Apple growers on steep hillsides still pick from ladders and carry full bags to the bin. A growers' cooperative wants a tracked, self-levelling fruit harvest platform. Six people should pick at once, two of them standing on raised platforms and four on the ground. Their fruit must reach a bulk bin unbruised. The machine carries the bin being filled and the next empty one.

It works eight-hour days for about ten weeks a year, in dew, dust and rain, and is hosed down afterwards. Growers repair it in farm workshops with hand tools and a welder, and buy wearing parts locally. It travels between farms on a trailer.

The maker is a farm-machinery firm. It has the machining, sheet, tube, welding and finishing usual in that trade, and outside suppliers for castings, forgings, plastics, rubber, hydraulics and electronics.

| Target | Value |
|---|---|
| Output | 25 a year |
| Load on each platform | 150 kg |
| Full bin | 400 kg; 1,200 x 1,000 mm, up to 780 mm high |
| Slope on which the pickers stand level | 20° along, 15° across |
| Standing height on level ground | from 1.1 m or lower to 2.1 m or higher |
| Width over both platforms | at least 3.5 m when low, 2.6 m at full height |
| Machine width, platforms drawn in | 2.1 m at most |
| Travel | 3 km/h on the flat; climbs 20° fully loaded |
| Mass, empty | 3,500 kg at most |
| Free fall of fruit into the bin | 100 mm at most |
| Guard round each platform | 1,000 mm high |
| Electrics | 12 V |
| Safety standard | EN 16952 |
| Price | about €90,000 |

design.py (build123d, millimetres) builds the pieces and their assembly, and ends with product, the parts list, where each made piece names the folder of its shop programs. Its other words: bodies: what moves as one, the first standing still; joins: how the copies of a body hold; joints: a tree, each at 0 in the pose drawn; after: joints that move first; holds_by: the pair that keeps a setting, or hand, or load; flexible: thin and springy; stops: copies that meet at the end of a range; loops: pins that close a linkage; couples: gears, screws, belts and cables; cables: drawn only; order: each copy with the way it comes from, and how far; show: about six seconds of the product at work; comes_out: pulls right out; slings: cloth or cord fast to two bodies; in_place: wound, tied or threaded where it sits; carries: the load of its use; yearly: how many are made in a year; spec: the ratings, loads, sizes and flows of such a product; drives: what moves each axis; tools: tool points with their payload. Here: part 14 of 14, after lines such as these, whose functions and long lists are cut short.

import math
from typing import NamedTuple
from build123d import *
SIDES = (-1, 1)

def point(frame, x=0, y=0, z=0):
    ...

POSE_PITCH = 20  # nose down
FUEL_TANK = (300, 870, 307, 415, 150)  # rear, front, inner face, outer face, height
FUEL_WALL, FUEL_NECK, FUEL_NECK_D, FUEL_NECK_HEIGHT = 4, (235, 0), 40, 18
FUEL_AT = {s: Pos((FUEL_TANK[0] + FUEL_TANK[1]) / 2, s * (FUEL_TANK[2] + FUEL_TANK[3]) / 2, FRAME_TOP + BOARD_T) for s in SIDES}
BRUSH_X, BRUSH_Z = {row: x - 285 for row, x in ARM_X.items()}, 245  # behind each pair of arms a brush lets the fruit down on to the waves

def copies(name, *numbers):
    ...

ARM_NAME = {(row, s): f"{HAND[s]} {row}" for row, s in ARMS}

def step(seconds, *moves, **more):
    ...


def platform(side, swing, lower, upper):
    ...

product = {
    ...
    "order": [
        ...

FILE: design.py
        {"group": "left deck", "steps": [
            {"group": "left deck weldment", "steps": [
                {"put": ["Deck floor-2"]},
                {"put": ["Deck rim-2"], "from": [-0.342, 0, -0.9397], "travel": 30},
                {"put": ["Deck sill-2"], "from": [0, -1, 0], "travel": 30},
                {"put": ["Deck joist-4", "Deck joist-5"], "from": [-1, 0, 0], "travel": 620},
                {"put": ["Deck joist-6"], "from": [0, 0, -1], "travel": 130},
                {"put": ["Rear deck post-2"], "from": [0, 0, 1], "travel": 80},
                {"put": ["Front deck post-2"], "from": [0.342, 0, 0.9397], "travel": 80},
                {"put": ["Deck rail-3"], "from": [0, 1, 0], "travel": 410},
                {"put": ["Deck rail-4"], "from": [0.342, 0, 0.9397], "travel": 240},
                {"put": ["Toe board-2"], "from": [0, -1, 0], "travel": 40},
                {"put": ["Deck cheek-3", "Deck cheek-4"], "from": [-0.342, 0, -0.9397], "travel": 70},
                {"put": ["Deck bracket back-2"], "from": [-0.9397, 0, 0.342], "travel": 30},
            ]},
            {"put": ["@left deck weldment"]},
            {"group": "left guard", "steps": [
                {"put": ["Left guard rail-1"]},
                {"put": ["Toe rail-2"], "from": [-0.342, 0, -0.9397], "travel": 30},
                {"put": ["Knee rail-2"], "from": [-0.9397, 0, 0.342], "travel": 1210},
                {"put": ["Toe band-2"], "from": [-0.342, 0, -0.9397], "travel": 30},
                {"put": ["Guard lug-5", "Guard lug-6"], "from": [-0.9397, 0, 0.342], "travel": 30},
                {"put": ["Guard lug-7"], "from": [0.9397, 0, -0.342], "travel": 70},
                {"put": ["Guard lug-8"], "from": [1, 0, 0], "travel": 250},
                {"put": ["Console tray-2"], "from": [0, 0, 1], "travel": 160},
            ]},
            {"put": ["@left guard"], "from": [0, 1, 0], "travel": 360},
            {"put": ["Bolt M10x55-5", "Bolt M10x55-6"], "from": [-0.9397, 0, 0.342], "travel": 80},
            {"put": ["Bolt M10x55-7", "Bolt M10x55-8"], "from": [0.9397, 0, -0.342], "travel": 70},
            {"put": ["Nut M10-5"], "path": [[15.04, 0, -5.47], [0, -50, 0]]},
            {"put": ["Nut M10-6"], "path": [[15.04, 0, -5.47], [0, -50, 0]]},
            {"put": ["Nut M10-7"], "path": [[-15.04, 0, 5.47], [0, -50, 0]]},
            {"put": ["Nut M10-8"], "path": [[-15.04, 0, 5.47], [0, -50, 0]]},
            {"put": ["Console-2"], "from": [0.342, 0, 0.9397], "travel": 190},
            {"put": ["Cap screw M6x12-15", "Cap screw M6x12-16"], "from": [-0.342, 0, -0.9397], "travel": 50},
        ]},
        {"put": ["@left deck"], "from": [0.23684, 0, 0.97155], "travel": 240},
        {"put": ["Link pin-11"], "path": [[0, 114, 0], [-150.4, 0, 54.7]]},
        {"put": ["Link pin-12"], "path": [[0, 115, 0], [-178.5, 0, 65]]},
        {"put": ["Link pin-15"], "path": [[0, -114, 0], [-150.4, 0, 54.7]]},
        {"put": ["Link pin-16"], "path": [[0, -114, 0], [-178.5, 0, 65]]},
        {"put": ["Cap screw M6x12-19"], "path": [[0, 15, 0], [939.7, 0, -342]]},
        {"put": ["Cap screw M6x12-20"], "path": [[0, 15, 0], [920.9, 0, -335.2]]},
        {"put": ["Cap screw M6x12-23"], "path": [[0, -15, 0], [-61.6, 0, -169.1]]},
        {"put": ["Cap screw M6x12-24"], "from": [0, -1, 0], "travel": 1990},
        {"put": ["Pin cap-13", "Pin cap-14", "Pin cap-17", "Pin cap-18"], "from": [-0.9397, 0, 0.342], "travel": 190},
        {"put": ["Bolt M10x20-19", "Bolt M10x20-20"], "from": [0, -1, 0], "travel": 60},
        {"put": ["Bolt M10x20-23", "Bolt M10x20-24"], "from": [0, 1, 0], "travel": 60},
        {"put": ["Curtain-1"], "from": [0.3556, 0, 0.9346], "travel": 950},
        {"put": ["Tapping screw 4.8x13-19"], "path": [[14.02, 0, -5.33], [263.1, 0, 691.6]]},
        {"put": ["Tapping screw 4.8x13-20"], "path": [[14.02, 0, -5.33], [263.1, 0, 691.6]]},
        {"put": ["Tapping screw 4.8x13-21"], "path": [[14.02, 0, -5.33], [263.1, 0, 691.6]]},
        {"put": ["Tapping screw 4.8x13-22"], "path": [[14.02, 0, -5.33], [263.1, 0, 691.6]]},
        {"put": ["Wave belt-1"], "in_place": "wound"},
        {"put": ["Bolt M16x30-9", "Bolt M16x30-10", "Bolt M16x30-11", "Bolt M16x30-12"], "from": [0, -1, 0], "travel": 100},
        {"put": ["Bolt M16x30-13", "Bolt M16x30-14", "Bolt M16x30-15", "Bolt M16x30-16"], "from": [0, 1, 0], "travel": 1350},
        {"group": "rail", "steps": [
            {"group": "rail weldment", "steps": [
                {"put": ["Bin rail-1"]},
                {"put": ["Rail horn-1", "Rail horn-2"], "from": [-0.9898, 0, 0.1426], "travel": 110},
                {"put": ["Rail crossbar-1"], "from": [0, 0, 1], "travel": 50},
                {"put": ["Rail bow-1", "Rail bow-2"], "from": [0.1426, 0, 0.9898], "travel": 180},
                {"put": ["Rail nose-1", "Rail nose-2"], "from": [1, 0, 0], "travel": 160},
                {"put": ["Rail axle-1"], "from": [0, 1, 0], "travel": 160},
                {"put": ["Rail fin-1", "Rail fin-2"], "from": [0.1426, 0, 0.9898], "travel": 210},
                {"put": ["Rear mast-1"], "from": [-1, 0, 0], "travel": 350},
                {"put": ["Mast foot-1"], "from": [-0.2368, 0, -0.9715], "travel": 30},
                {"put": ["Front mast-1"], "from": [0, 0, -1], "travel": 240},
                {"put": ["Mast foot-2"], "from": [-0.2368, 0, -0.9715], "travel": 30},
            ]},
            {"put": ["@rail weldment"]},
            {"put": ["Rail wheel-1"], "from": [0, -1, 0], "travel": 30},
            {"put": ["Rail wheel-2"], "from": [0, 1, 0], "travel": 30},
            {"put": ["Shoulder screw 16x40-3"], "from": [0, -1, 0], "travel": 80},
            {"put": ["Shoulder screw 16x40-4"], "from": [0, 1, 0], "travel": 80},
        ]},
        {"put": ["@rail"], "from": [0.2368, 0, 0.9715], "travel": 40},
        {"put": ["Bolt M10x20-29"], "path": [[6.39, 0, 26.23], [-1010.4, 0, 246.3]]},
        {"put": ["Bolt M10x20-30"], "path": [[6.39, 0, 26.23], [-1010.4, 0, 246.3]]},
        {"put": ["Bolt M10x20-31"], "path": [[6.39, 0, 26.23], [0, -250, 0]]},
        {"put": ["Bolt M10x20-32"], "path": [[6.39, 0, 26.23], [0, 250, 0]]},
        {"put": copies("Friction disc", 1, 2, 3, 4, 5, 6), "from": [0.2368, 0, 0.9715], "travel": 250},
        {"group": "right front arm", "steps": [
            {"group": "right front yoke", "steps": [
                {"put": ["Arm yoke-5"]},
                {"put": ["Yoke cheek-9", "Yoke cheek-10"], "from": [0.2368, 0, 0.9715], "travel": 30},
                {"put": ["Strut boss-1"], "from": [-0.3639, -0.9272, 0.0887], "travel": 30},
                {"put": ["Strut boss-2"], "from": [0.3639, 0.9272, -0.0887], "travel": 30},
            ]},
            {"put": ["@right front yoke"]},
            {"put": ["Bolt M16x50-5"], "from": [0.2368, 0, 0.9715], "travel": 260},
            {"put": ["Arm lining-9"], "from": [0.6028, -0.1619, 0.7813], "travel": 150},
            {"group": "right front trough", "steps": [
                {"put": ["Front trough-1"]},
                {"put": ["Front arm bed-1"], "from": [0.6028, -0.1619, 0.7813], "travel": 30},
                {"put": ["Arm end-5"], "from": [1, 0, 0], "travel": 140},
                {"put": ["Arm spacer-5"], "from": [-0.71, 0.3378, 0.6178], "travel": 180},
                {"put": ["Clamp sleeve-5"], "path": [[-20.59, 9.8, 17.92], [-18.08, 4.86, -23.44], [-163.3, 77.7, 142.1]]},
                {"put": ["Arm pad-9", "Arm pad-10"], "from": [-0.71, 0.3378, 0.6178], "travel": 90},
                {"put": ["Arm handle-9"], "from": [0.71, -0.3378, -0.6178], "travel": 230},
                {"put": ["Arm handle-10"], "from": [1, 0, 0], "travel": 230},
                {"put": ["Strut bar-1"], "from": [-0.6028, 0.1619, -0.7813], "travel": 30},
            ]},
            {"put": ["@right front trough"], "from": [0.6028, -0.1619, 0.7813], "travel": 200},
            {"put": ["Arm lining-10"], "from": [0.6028, -0.1619, 0.7813], "travel": 150},
            {"put": ["Shoulder screw 12x10-11"], "from": [-0.3639, -0.9272, 0.0887], "travel": 40},
            {"put": ["Washer M12-7"], "from": [1, 0, 0], "travel": 1470},
            {"put": ["Carriage bolt-5"], "from": [-0.3639, -0.9272, 0.0887], "travel": 180},
            {"put": ["Arm roller-5"], "from": [0.6028, -0.1619, 0.7813], "travel": 160},
            {"put": ["Gear motor-8", "Gear motor shaft-8"], "from": [-0.3639, -0.9272, 0.0887], "travel": 180},
            {"put": ["Bush 12x14x6-8"], "from": [0.3639, 0.9272, -0.0887], "travel": 30},
            {"put": ["Tail shaft-5", "Tail roller-5"], "from": [0.6028, -0.1619, 0.7813], "travel": 100},
            {"put": ["Bolt M8x16-27"], "from": [-0.3639, -0.9272, 0.0887], "travel": 90},
            {"put": ["Bolt M8x16-28"], "from": [0.3639, 0.9272, -0.0887], "travel": 90},
            {"put": ["Set screw M8x20-7"], "from": [0.6028, -0.1619, 0.7813], "travel": 60},
            {"put": ["Front arm belt-1"], "in_place": "wound"},
            {"put": ["Front arm edging-1"], "from": [0.6028, -0.1619, 0.7813], "travel": 90},
            {"put": ["Shoulder screw 12x10-12"], "from": [0.3639, 0.9272, -0.0887], "travel": 40},
            {"put": ["Clamping lever-5"], "from": [0.3639, 0.9272, -0.0887], "travel": 30},
            {"put": ["Cap screw M6x65-15", "Cap screw M6x65-16"], "from": [-0.3639, -0.9272, 0.0887], "travel": 100},
            {"put": ["Strut tube-1", "Strut rod-1"], "from": [-0.6107, 0.1656, -0.7743], "travel": 90},
            {"put": ["Shoulder screw 12x10-15", "Shoulder screw 12x10-16"], "from": [-0.3639, -0.9272, 0.0887], "travel": 90},
            {"put": ["Strut tube-2", "Strut rod-2"], "from": [-0.6107, 0.1656, -0.7743], "travel": 110},
            {"put": ["Shoulder screw 12x10-17", "Shoulder screw 12x10-18"], "from": [0.3639, 0.9272, -0.0887], "travel": 50},
        ]},
        {"put": ["@right front arm"], "from": [0.2368, 0, 0.9715], "travel": 1420},
        {"group": "right middle arm", "steps": [
            {"group": "right middle yoke", "steps": [
                {"put": ["Arm yoke-3"]},
                {"put": ["Yoke cheek-5", "Yoke cheek-6"], "from": [0.2368, 0, 0.9715], "travel": 30},
            ]},
            {"put": ["@right middle yoke"]},
            {"put": ["Bolt M16x50-3"], "from": [0.2368, 0, 0.9715], "travel": 70},
            {"put": ["Arm lining-5"], "from": [0, 0, 1], "travel": 130},
            {"group": "right middle trough", "steps": [
                {"put": ["Middle trough-1"]},
                {"put": ["Middle arm bed-1"], "from": [-0.0663, 0, 0.9978], "travel": 30},
                {"put": ["Arm end-3"], "from": [0.9978, 0, 0.0663], "travel": 30},
                {"put": ["Arm spacer-3"], "from": [-1, 0, 0], "travel": 180},
                {"put": ["Clamp sleeve-3"], "path": [[-31, 0, 0], [1.99, 0, -29.93], [-229.5, 0, -15.2]]},
                {"put": ["Arm pad-5", "Arm pad-6"], "from": [-1, 0, 0], "travel": 100},
                {"put": ["Arm handle-5", "Arm handle-6"], "from": [0.9978, 0, 0.0663], "travel": 230},
            ]},
            {"put": ["@right middle trough"], "from": [0, 0, 1], "travel": 180},
            {"put": ["Arm lining-6"], "from": [-0.0663, 0, 0.9978], "travel": 120},
            {"put": ["Shoulder screw 12x10-8"], "from": [0, 1, 0], "travel": 40},
            {"put": ["Washer M12-5"], "from": [0, 0, 1], "travel": 140},
            {"put": ["Carriage bolt-3"], "from": [0, 1, 0], "travel": 180},
            {"put": ["Arm roller-3"], "from": [0, 0, 1], "travel": 180},
            {"put": ["Gear motor-6", "Gear motor shaft-6"], "from": [0, 1, 0], "travel": 180},
            {"put": ["Bush 12x14x6-6"], "from": [0, -1, 0], "travel": 30},
            {"put": ["Tail shaft-3", "Tail roller-3"], "from": [0, 0, 1], "travel": 110},
            {"put": ["Bolt M8x16-23"], "from": [0, -1, 0], "travel": 40},
            {"put": ["Bolt M8x16-24"], "from": [0, 1, 0], "travel": 40},
            {"put": ["Set screw M8x20-5"], "from": [-0.0663, 0, 0.9978], "travel": 60},
            {"put": ["Middle arm belt-1"], "in_place": "wound"},
            {"put": ["Middle arm edging-1"], "from": [-0.0663, 0, 0.9978], "travel": 60},
            {"put": ["Shoulder screw 12x10-7"], "from": [0, -1, 0], "travel": 40},
            {"put": ["Clamping lever-3"], "from": [0, -1, 0], "travel": 30},
            {"put": ["Cap screw M6x65-11", "Cap screw M6x65-12"], "from": [0, 1, 0], "travel": 100},
        ]},
        {"put": ["@right middle arm"], "from": [0.2368, 0, 0.9715], "travel": 760},
        {"group": "right rear arm", "steps": [
            {"group": "right rear yoke", "steps": [
                {"put": ["Arm yoke-1"]},
                {"put": ["Yoke cheek-1", "Yoke cheek-2"], "from": [0.2368, 0, 0.9715], "travel": 30},
            ]},
            {"put": ["@right rear yoke"]},
            {"put": ["Bolt M16x50-1"], "from": [0.2368, 0, 0.9715], "travel": 70},
            {"put": ["Arm lining-1"], "from": [0, 0, 1], "travel": 120},
            {"group": "right rear trough", "steps": [
                {"put": ["Rear trough-1"]},
                {"put": ["Rear arm bed-1"], "from": [-0.0262, 0, 0.9997], "travel": 30},
                {"put": ["Arm end-1"], "from": [0.9997, 0, 0.0262], "travel": 30},
                {"put": ["Arm spacer-1"], "from": [-1, 0, 0], "travel": 180},
                {"put": ["Clamp sleeve-1"], "path": [[-30, 0, 0], [0.79, 0, -29.99], [-229.9, 0, -6]]},
                {"put": ["Arm pad-1", "Arm pad-2"], "from": [-1, 0, 0], "travel": 90},
                {"put": ["Arm handle-1", "Arm handle-2"], "from": [0.9997, 0, 0.0262], "travel": 230},
            ]},
            {"put": ["@right rear trough"], "from": [0, 0, 1], "travel": 170},
            {"put": ["Arm lining-2"], "from": [-0.0262, 0, 0.9997], "travel": 120},
            {"put": ["Shoulder screw 12x10-4"], "from": [0, 1, 0], "travel": 40},
            {"put": ["Washer M12-3"], "from": [0, 0, 1], "travel": 110},
            {"put": ["Carriage bolt-1"], "from": [0, 1, 0], "travel": 180},
            {"put": ["Arm roller-1"], "from": [0, 0, 1], "travel": 140},
            {"put": ["Gear motor-4", "Gear motor shaft-4"], "from": [0, 1, 0], "travel": 180},
            {"put": ["Bush 12x14x6-4"], "from": [0, -1, 0], "travel": 30},
            {"put": ["Tail shaft-1", "Tail roller-1"], "from": [0, 0, 1], "travel": 100},
            {"put": ["Bolt M8x16-19"], "from": [0, -1, 0], "travel": 40},
            {"put": ["Bolt M8x16-20"], "from": [0, 1, 0], "travel": 40},
            {"put": ["Set screw M8x20-3"], "from": [-0.0262, 0, 0.9997], "travel": 60},
            {"put": ["Rear arm belt-1"], "in_place": "wound"},
            {"put": ["Rear arm edging-1"], "from": [-0.0262, 0, 0.9997], "travel": 60},
            {"put": ["Shoulder screw 12x10-3"], "from": [0, -1, 0], "travel": 40},
            {"put": ["Clamping lever-1"], "from": [0, -1, 0], "travel": 30},
            {"put": ["Cap screw M6x65-7", "Cap screw M6x65-8"], "from": [0, 1, 0], "travel": 100},
        ]},
        {"put": ["@right rear arm"], "from": [0.2368, 0, 0.9715], "travel": 960},
        {"put": ["Nut M16-1"], "path": [[-5.92, 0, -24.29], [-1486.5, 0, 362.4]]},
        {"group": "left front arm", "steps": [
            {"group": "left front yoke", "steps": [
                {"put": ["Arm yoke-6"]},
                {"put": ["Yoke cheek-11", "Yoke cheek-12"], "from": [0.2368, 0, 0.9715], "travel": 30},
                {"put": ["Strut boss-3"], "from": [0, -1, 0], "travel": 30},
                {"put": ["Strut boss-4"], "from": [0, 1, 0], "travel": 30},
            ]},
            {"put": ["@left front yoke"]},
            {"put": ["Bolt M16x50-6"], "from": [0.2368, 0, 0.9715], "travel": 70},
            {"put": ["Arm lining-11"], "from": [0.673, 0, 0.7396], "travel": 150},
            {"group": "left front trough", "steps": [
                {"put": ["Front trough-2"]},
                {"put": ["Front arm bed-2"], "from": [0, 0, 1], "travel": 1430},
                {"put": ["Arm end-6"], "from": [1, 0, 0], "travel": 100},
                {"put": ["Arm spacer-6"], "from": [-0.7396, 0, 0.673], "travel": 180},
                {"put": ["Clamp sleeve-6"], "path": [[-21.45, 0, 19.52], [-20.19, 0, -22.19], [-170.1, 0, 154.8]]},
                {"put": ["Arm pad-11", "Arm pad-12"], "from": [-0.7396, 0, 0.673], "travel": 90},
                {"put": ["Arm handle-11", "Arm handle-12"], "from": [1, 0, 0], "travel": 250},
                {"put": ["Strut bar-2"], "from": [-0.673, 0, -0.7396], "travel": 30},
            ]},
            {"put": ["@left front trough"], "from": [0.673, 0, 0.7396], "travel": 200},
            {"put": ["Arm lining-12"], "from": [0, 0, 1], "travel": 240},
            {"put": ["Shoulder screw 12x10-14"], "from": [0, 1, 0], "travel": 40},
            {"put": ["Washer M12-8"], "from": [1, 0, 0], "travel": 1540},
            {"put": ["Carriage bolt-6"], "from": [0, 1, 0], "travel": 180},
            {"put": ["Arm roller-6"], "from": [0.673, 0, 0.7396], "travel": 160},
            {"put": ["Gear motor-9", "Gear motor shaft-9"], "from": [0, 1, 0], "travel": 180},
            {"put": ["Bush 12x14x6-9"], "from": [0, -1, 0], "travel": 30},
            {"put": ["Tail shaft-6", "Tail roller-6"], "from": [0.673, 0, 0.7396], "travel": 100},
            {"put": ["Bolt M8x16-29"], "from": [0, -1, 0], "travel": 90},
            {"put": ["Bolt M8x16-30"], "from": [0, 1, 0], "travel": 90},
            {"put": ["Set screw M8x20-8"], "from": [0.673, 0, 0.7396], "travel": 60},
            {"put": ["Front arm belt-2"], "in_place": "wound"},
            {"put": ["Front arm edging-2"], "from": [0, 0, 1], "travel": 1530},
            {"put": ["Shoulder screw 12x10-13"], "from": [0, -1, 0], "travel": 40},
            {"put": ["Clamping lever-6"], "from": [0, -1, 0], "travel": 30},
            {"put": ["Cap screw M6x65-17", "Cap screw M6x65-18"], "from": [0, 1, 0], "travel": 100},
            {"put": ["Strut tube-3", "Strut rod-3"], "from": [-0.6878, 0, -0.7259], "travel": 100},
            {"put": ["Shoulder screw 12x10-19", "Shoulder screw 12x10-20"], "from": [0, -1, 0], "travel": 50},
            {"put": ["Strut tube-4", "Strut rod-4"], "from": [-0.6878, 0, -0.7259], "travel": 100},
            {"put": ["Shoulder screw 12x10-21", "Shoulder screw 12x10-22"], "from": [0, 1, 0], "travel": 90},
        ]},
        {"put": ["@left front arm"], "from": [0.2368, 0, 0.9715], "travel": 1520},
        {"group": "left middle arm", "steps": [
            {"group": "left middle yoke", "steps": [
                {"put": ["Arm yoke-4"]},
                {"put": ["Yoke cheek-7", "Yoke cheek-8"], "from": [0.2368, 0, 0.9715], "travel": 30},
            ]},
            {"put": ["@left middle yoke"]},
            {"put": ["Bolt M16x50-4"], "from": [0.2368, 0, 0.9715], "travel": 70},
            {"put": ["Arm lining-7"], "from": [0, 0, 1], "travel": 130},
            {"group": "left middle trough", "steps": [
                {"put": ["Middle trough-2"]},
                {"put": ["Middle arm bed-2"], "from": [-0.0663, 0, 0.9978], "travel": 30},
                {"put": ["Arm end-4"], "from": [0.9978, 0, 0.0663], "travel": 30},
                {"put": ["Arm spacer-4"], "from": [-1, 0, 0], "travel": 180},
                {"put": ["Clamp sleeve-4"], "path": [[-31, 0, 0], [1.99, 0, -29.93], [-229.5, 0, -15.2]]},
                {"put": ["Arm pad-7", "Arm pad-8"], "from": [-1, 0, 0], "travel": 100},
                {"put": ["Arm handle-7", "Arm handle-8"], "from": [0.9978, 0, 0.0663], "travel": 230},
            ]},
            {"put": ["@left middle trough"], "from": [0, 0, 1], "travel": 180},
            {"put": ["Arm lining-8"], "from": [-0.0663, 0, 0.9978], "travel": 120},
            {"put": ["Shoulder screw 12x10-9"], "from": [0, -1, 0], "travel": 40},
            {"put": ["Washer M12-6"], "from": [0, 0, 1], "travel": 140},
            {"put": ["Carriage bolt-4"], "from": [0, -1, 0], "travel": 180},
            {"put": ["Arm roller-4"], "from": [0, 0, 1], "travel": 180},
            {"put": ["Gear motor-7", "Gear motor shaft-7"], "from": [0, -1, 0], "travel": 180},
            {"put": ["Bush 12x14x6-7"], "from": [0, 1, 0], "travel": 30},
            {"put": ["Tail shaft-4", "Tail roller-4"], "from": [0, 0, 1], "travel": 110},
            {"put": ["Bolt M8x16-25"], "from": [0, -1, 0], "travel": 40},
            {"put": ["Bolt M8x16-26"], "from": [0, 1, 0], "travel": 40},
            {"put": ["Set screw M8x20-6"], "from": [-0.0663, 0, 0.9978], "travel": 60},
            {"put": ["Middle arm belt-2"], "in_place": "wound"},
            {"put": ["Middle arm edging-2"], "from": [-0.0663, 0, 0.9978], "travel": 60},
            {"put": ["Shoulder screw 12x10-10"], "from": [0, 1, 0], "travel": 40},
            {"put": ["Clamping lever-4"], "from": [0, 1, 0], "travel": 30},
            {"put": ["Cap screw M6x65-13", "Cap screw M6x65-14"], "from": [0, -1, 0], "travel": 100},
        ]},
        {"put": ["@left middle arm"], "from": [0.2368, 0, 0.9715], "travel": 540},

        {"group": "left rear arm", "steps": [
            {"group": "left rear yoke", "steps": [
                {"put": ["Arm yoke-2"]},
                {"put": ["Yoke cheek-3", "Yoke cheek-4"], "from": [0.2368, 0, 0.9715], "travel": 30},
            ]},
            {"put": ["@left rear yoke"]},
            {"put": ["Bolt M16x50-2"], "from": [0.2368, 0, 0.9715], "travel": 70},
            {"put": ["Arm lining-3"], "from": [0, 0, 1], "travel": 120},
            {"group": "left rear trough", "steps": [
                {"put": ["Rear trough-2"]},
                {"put": ["Rear arm bed-2"], "from": [-0.0262, 0, 0.9997], "travel": 30},
                {"put": ["Arm end-2"], "from": [0.9997, 0, 0.0262], "travel": 30},
                {"put": ["Arm spacer-2"], "from": [-1, 0, 0], "travel": 180},
                {"put": ["Clamp sleeve-2"], "path": [[-30, 0, 0], [0.79, 0, -29.99], [-229.9, 0, -6]]},
                {"put": ["Arm pad-3", "Arm pad-4"], "from": [-1, 0, 0], "travel": 90},
                {"put": ["Arm handle-3", "Arm handle-4"], "from": [0.9997, 0, 0.0262], "travel": 230},
            ]},
            {"put": ["@left rear trough"], "from": [0, 0, 1], "travel": 170},
            {"put": ["Arm lining-4"], "from": [-0.0262, 0, 0.9997], "travel": 120},
            {"put": ["Shoulder screw 12x10-5"], "from": [0, -1, 0], "travel": 40},
            {"put": ["Washer M12-4"], "from": [0, 0, 1], "travel": 110},
            {"put": ["Carriage bolt-2"], "from": [0, -1, 0], "travel": 180},
            {"put": ["Arm roller-2"], "from": [0, 0, 1], "travel": 140},
            {"put": ["Gear motor-5", "Gear motor shaft-5"], "from": [0, -1, 0], "travel": 180},
            {"put": ["Bush 12x14x6-5"], "from": [0, 1, 0], "travel": 30},
            {"put": ["Tail shaft-2", "Tail roller-2"], "from": [0, 0, 1], "travel": 100},
            {"put": ["Bolt M8x16-21"], "from": [0, -1, 0], "travel": 40},
            {"put": ["Bolt M8x16-22"], "from": [0, 1, 0], "travel": 40},
            {"put": ["Set screw M8x20-4"], "from": [-0.0262, 0, 0.9997], "travel": 60},
            {"put": ["Rear arm belt-2"], "in_place": "wound"},
            {"put": ["Rear arm edging-2"], "from": [-0.0262, 0, 0.9997], "travel": 60},
            {"put": ["Shoulder screw 12x10-6"], "from": [0, 1, 0], "travel": 40},
            {"put": ["Clamping lever-2"], "from": [0, 1, 0], "travel": 30},
            {"put": ["Cap screw M6x65-9", "Cap screw M6x65-10"], "from": [0, -1, 0], "travel": 100},
        ]},
        {"put": ["@left rear arm"], "from": [0.2368, 0, 0.9715], "travel": 600},
        {"put": ["Nut M16-2"], "path": [[-5.92, 0, -24.29], [-1486.5, 0, 362.4]]},
        {"put": ["Nut M16-3"], "path": [[-5.92, 0, -24.29], [-2224.8, 0, 542.4]]},
        {"put": ["Nut M16-4"], "path": [[-5.92, 0, -24.29], [-2224.8, 0, 542.4]]},
        {"put": ["Nut M16-5"], "path": [[-5.92, 0, -24.29], [-2982.7, 0, 727.1]]},
        {"put": ["Nut M16-6"], "path": [[-6.63, 0, -27.2], [77.72, 0, -18.95], [0, -1210, 0]]},
        {"put": ["Spine edging-1", "Spine edging-2"], "from": [-0.9715, 0, 0.2368], "travel": 3090},
        {"group": "clamp", "steps": [
            {"group": "clamp weldment", "steps": [
                {"put": ["Clamp tube-1"]},
                {"put": ["Clamp arm-1"], "from": [0, -1, 0], "travel": 280},
                {"put": ["Clamp arm-2"], "from": [0, 1, 0], "travel": 280},
                {"put": ["Clamp arm boss-1", "Clamp arm boss-2"], "from": [0, 1, 0], "travel": 690},
                {"put": ["Clamp hub-1"], "from": [0, -1, 0], "travel": 30},
                {"put": ["Clamp hub-2"], "from": [0, 1, 0], "travel": 30},
                {"put": ["Fork sleeve-1"], "from": [0, -1, 0], "travel": 120},
                {"put": ["Fork sleeve-2"], "from": [0, 1, 0], "travel": 120},
                {"put": copies("Post fork", 1, 2), "from": [0, -1, 0], "travel": 120},
                {"put": ["Post fork-3", "Post fork-4"], "from": [0, 1, 0], "travel": 120},
                {"put": ["Squeeze anchor-1", "Squeeze anchor-3", "Squeeze anchor-2", "Squeeze anchor-4"], "from": [0.1132, 0, 0.9936], "travel": 80},
            ]},
            {"put": ["@clamp weldment"]},
            {"group": "right bell", "steps": [
                {"group": "right bell weldment", "steps": [
                    {"put": ["Bell post-1"]},
                    {"put": ["Bell bracket-1"], "from": [0.1121, -0.1392, 0.9839], "travel": 330},
                    {"put": ["Bell stub-1", "Bell stub-2"], "from": [0, 0, 1], "travel": 320},
                    {"put": ["Bell-1"], "from": [0.0097, 0.9903, 0.1388], "travel": 30},
                    {"put": ["Bell brace-1"], "from": [-1, 0, 0], "travel": 410},
                    {"put": ["Squeeze lug-1", "Squeeze lug-2"], "from": [-0.1121, 0.1392, -0.9839], "travel": 190},
                    {"put": ["Bell tongue-1"], "from": [-0.1121, 0.1392, -0.9839], "travel": 30},
                ]},
                {"put": ["@right bell weldment"]},
                {"put": ["Bell facing-1"], "from": [0.0691, -0.1392, 0.9879], "travel": 400},
            ]},
            {"put": ["@right bell"], "from": [0.1121, -0.1392, 0.9839], "travel": 80},
            {"group": "left bell", "steps": [
                {"group": "left bell weldment", "steps": [
                    {"put": ["Bell post-2"]},
                    {"put": ["Bell bracket-2"], "from": [0.1121, 0.1392, 0.9839], "travel": 330},
                    {"put": ["Bell stub-3", "Bell stub-4"], "from": [0, 0, 1], "travel": 320},
                    {"put": ["Bell-2"], "from": [0.0097, -0.9903, 0.1388], "travel": 30},
                    {"put": ["Bell brace-2"], "from": [-1, 0, 0], "travel": 410},
                    {"put": ["Squeeze lug-3", "Squeeze lug-4"], "from": [-0.1121, -0.1392, -0.9839], "travel": 190},
                    {"put": ["Bell tongue-2"], "from": [-0.1121, -0.1392, -0.9839], "travel": 30},
                ]},
                {"put": ["@left bell weldment"]},
                {"put": ["Bell facing-2"], "from": [0.0691, 0.1392, 0.9879], "travel": 400},
            ]},
            {"put": ["@left bell"], "from": [0.1121, 0.1392, 0.9839], "travel": 80},
            {"put": copies("Shim ring 16", 1, 2), "from": [0, -1, 0], "travel": 140},
            {"put": copies("Shim ring 16", 3, 4), "from": [0, 1, 0], "travel": 140},
            {"put": ["Pin 16x67-1", "Pin 16x67-2"], "from": [-0.9936, 0, 0.1132], "travel": 90},
            {"put": ["Circlip 16-1", "Circlip 16-2"], "from": [0.9976, 0, -0.0698], "travel": 30},
        ]},
        {"put": ["@clamp"], "from": [-0.97155, 0, 0.23684], "travel": 640},
        {"put": ["Squeeze cylinder barrel-1", "Squeeze cylinder rod-1"], "path": [[0, 170, -0.05], [80.4, 0.2, 705.4]]},
        {"put": ["Squeeze cylinder barrel-2", "Squeeze cylinder rod-2"], "path": [[5.09, -0.01, 44.71], [-89.8, 0, 6.3]]},
        {"put": ["Pin 20x70-1", "Pin 20x70-2"], "from": [-0.9936, 0, 0.1132], "travel": 90},
        {"put": ["Pin 20x70-3", "Pin 20x70-4"], "from": [-0.9936, 0, 0.1132], "travel": 90},
        {"put": ["Circlip 20-1"], "from": [-0.1132, 0, -0.9936], "travel": 1750},
        {"put": ["Circlip 20-2"], "path": [[8.94, 0, -1.02], [0, -200, 0]]},
        {"put": ["Circlip 20-3"], "from": [-0.1132, 0, -0.9936], "travel": 1750},
        {"put": ["Circlip 20-4"], "from": [0.9936, 0, -0.1132], "travel": 30},
        {"put": copies("Shim ring 20", 1, 3), "from": [-0.9397, 0, 0.342], "travel": 60},
        {"put": ["Shim ring 20-2"], "from": [0, -1, 0], "travel": 30},
        {"put": ["Shim ring 20-4"], "from": [0, 1, 0], "travel": 30},
        {"put": ["Shoulder screw 20x30-5"], "from": [0, -1, 0], "travel": 80},
        {"put": ["Shoulder screw 20x30-6"], "from": [0, 1, 0], "travel": 80},
        {"put": ["Clamp cylinder barrel-1", "Clamp cylinder rod-1"], "from": [0.6283, 0, 0.778], "travel": 200},
        {"put": ["Clamp cylinder barrel-2", "Clamp cylinder rod-2"], "from": [0.6283, 0, 0.778], "travel": 200},
        {"put": ["Shoulder screw 20x55-1"], "from": [0, -1, 0], "travel": 100},
        {"put": ["Shoulder screw 20x55-2"], "from": [0, 1, 0], "travel": 100},
        {"put": ["Shoulder screw 20x55-3"], "from": [0, -1, 0], "travel": 100},
        {"put": ["Shoulder screw 20x55-4"], "from": [0, 1, 0], "travel": 100},
        {"put": ["Box bracket-1"], "from": [0, -1, 0], "travel": 160},
        {"put": ["Bolt M8x20-22", "Bolt M8x20-23"], "from": [0, -1, 0], "travel": 190},
        {"put": ["Nut M8-7"], "path": [[0, 14, 0], [-28.19, 0, 10.26], [133.4, 0, 366.5]]},
        {"put": ["Nut M8-8"], "path": [[0, 14, 0], [-28.19, 0, 10.26], [116.3, 0, 319.5]]},
        {"group": "control box", "steps": [
            {"put": ["Control box-1"]},
            {"put": ["Driver board-1"], "from": [0, -1, 0], "travel": 90},
            {"put": copies("Cap screw M3x8", 1, 2, 3, 4, 5, 6), "from": [0, -1, 0], "travel": 100},
            {"put": ["Cable gland-1", "Cable gland-2", "Cable gland-3", "Cable gland-4"], "from": [-0.342, 0, -0.9397], "travel": 30},
            {"put": ["Panel nut M20x1.5-1"], "path": [[3.76, 0, 10.34], [0, -80, 0]]},
            {"put": ["Panel nut M20x1.5-2"], "path": [[3.76, 0, 10.34], [0, -80, 0]]},
            {"put": ["Panel nut M20x1.5-3"], "path": [[3.76, 0, 10.34], [0, -80, 0]]},
            {"put": ["Panel nut M20x1.5-4"], "path": [[3.76, 0, 10.34], [0, -80, 0]]},
        ]},
        {"put": ["@control box"], "from": [0, -1, 0], "travel": 30},
        {"group": "lid", "steps": [
            {"put": ["Box lid-1"]},
            {"put": copies("Toggle switch", 1, 2, 3, 4, 5, 6, 7, 8, 9, 10, 11), "from": [0, 1, 0], "travel": 50},
            {"put": copies("Panel nut M12x1", 1, 2, 3, 4, 5, 6, 7, 8, 9, 10, 11), "from": [0, -1, 0], "travel": 40},
            {"put": ["Stop button-1"], "from": [0, -1, 0], "travel": 70},
            {"put": ["Panel nut M22x1.5-2"], "from": [0, 1, 0], "travel": 60},
        ]},
        {"put": ["@lid"], "from": [0, -1, 0], "travel": 60},
        {"put": ["Bolt M6x16-25"], "path": [[0, 24, 0], [58.1, 0, 159.7]]},
        {"put": ["Bolt M6x16-26"], "path": [[0, 24, 0], [20.5, 0, 56.4]]},
        {"put": ["Bolt M6x16-27"], "path": [[0, 25, 0], [58.1, 0, 159.7]]},
        {"put": ["Bolt M6x16-28"], "path": [[0, 24, 0], [17.1, 0, 47]]},
        {"put": ["Cap screw M5x16-21", "Cap screw M5x16-22", "Cap screw M5x16-23", "Cap screw M5x16-24"], "from": [0, -1, 0], "travel": 60},
    ],
    "show": [
        step(1.5, {"right track": 360, "left track": 360, "pitch": -POSE_PITCH, "frame roll": 4}, platform(1, 42, 25, 25), platform(-1, 10, 45, 39)),
        step(1.5, {"frame roll": 0, "right front swing": 20, "left front swing": 35, "clamp": 20}, platform(-1, 65, 15, 18), platform(1, 70, 55, 50)),
        step(2.5, {"main belt": 540, "turntable": 180, "filler": 45, "take-up": 90}, {f"{row} brush": 540 for row in BRUSH_X},
            {f"{n} belt": 720 for n in ARM_NAME.values()}, steady=True),
        step(1, {"carrier": 14, "right squeeze": -8, "left squeeze": -8}),
    ],
    "spec": {"grams": 3100000, "volts": 12,
             "flows": [{"of": "diesel", "bar": 0, "in": point(FUEL_AT[s], *FUEL_NECK, FUEL_TANK[4] - 20), "out": point(FUEL_AT[s],
                 22, 0, FUEL_TANK[4] + 12), "bore": 4} for s in SIDES]},
}
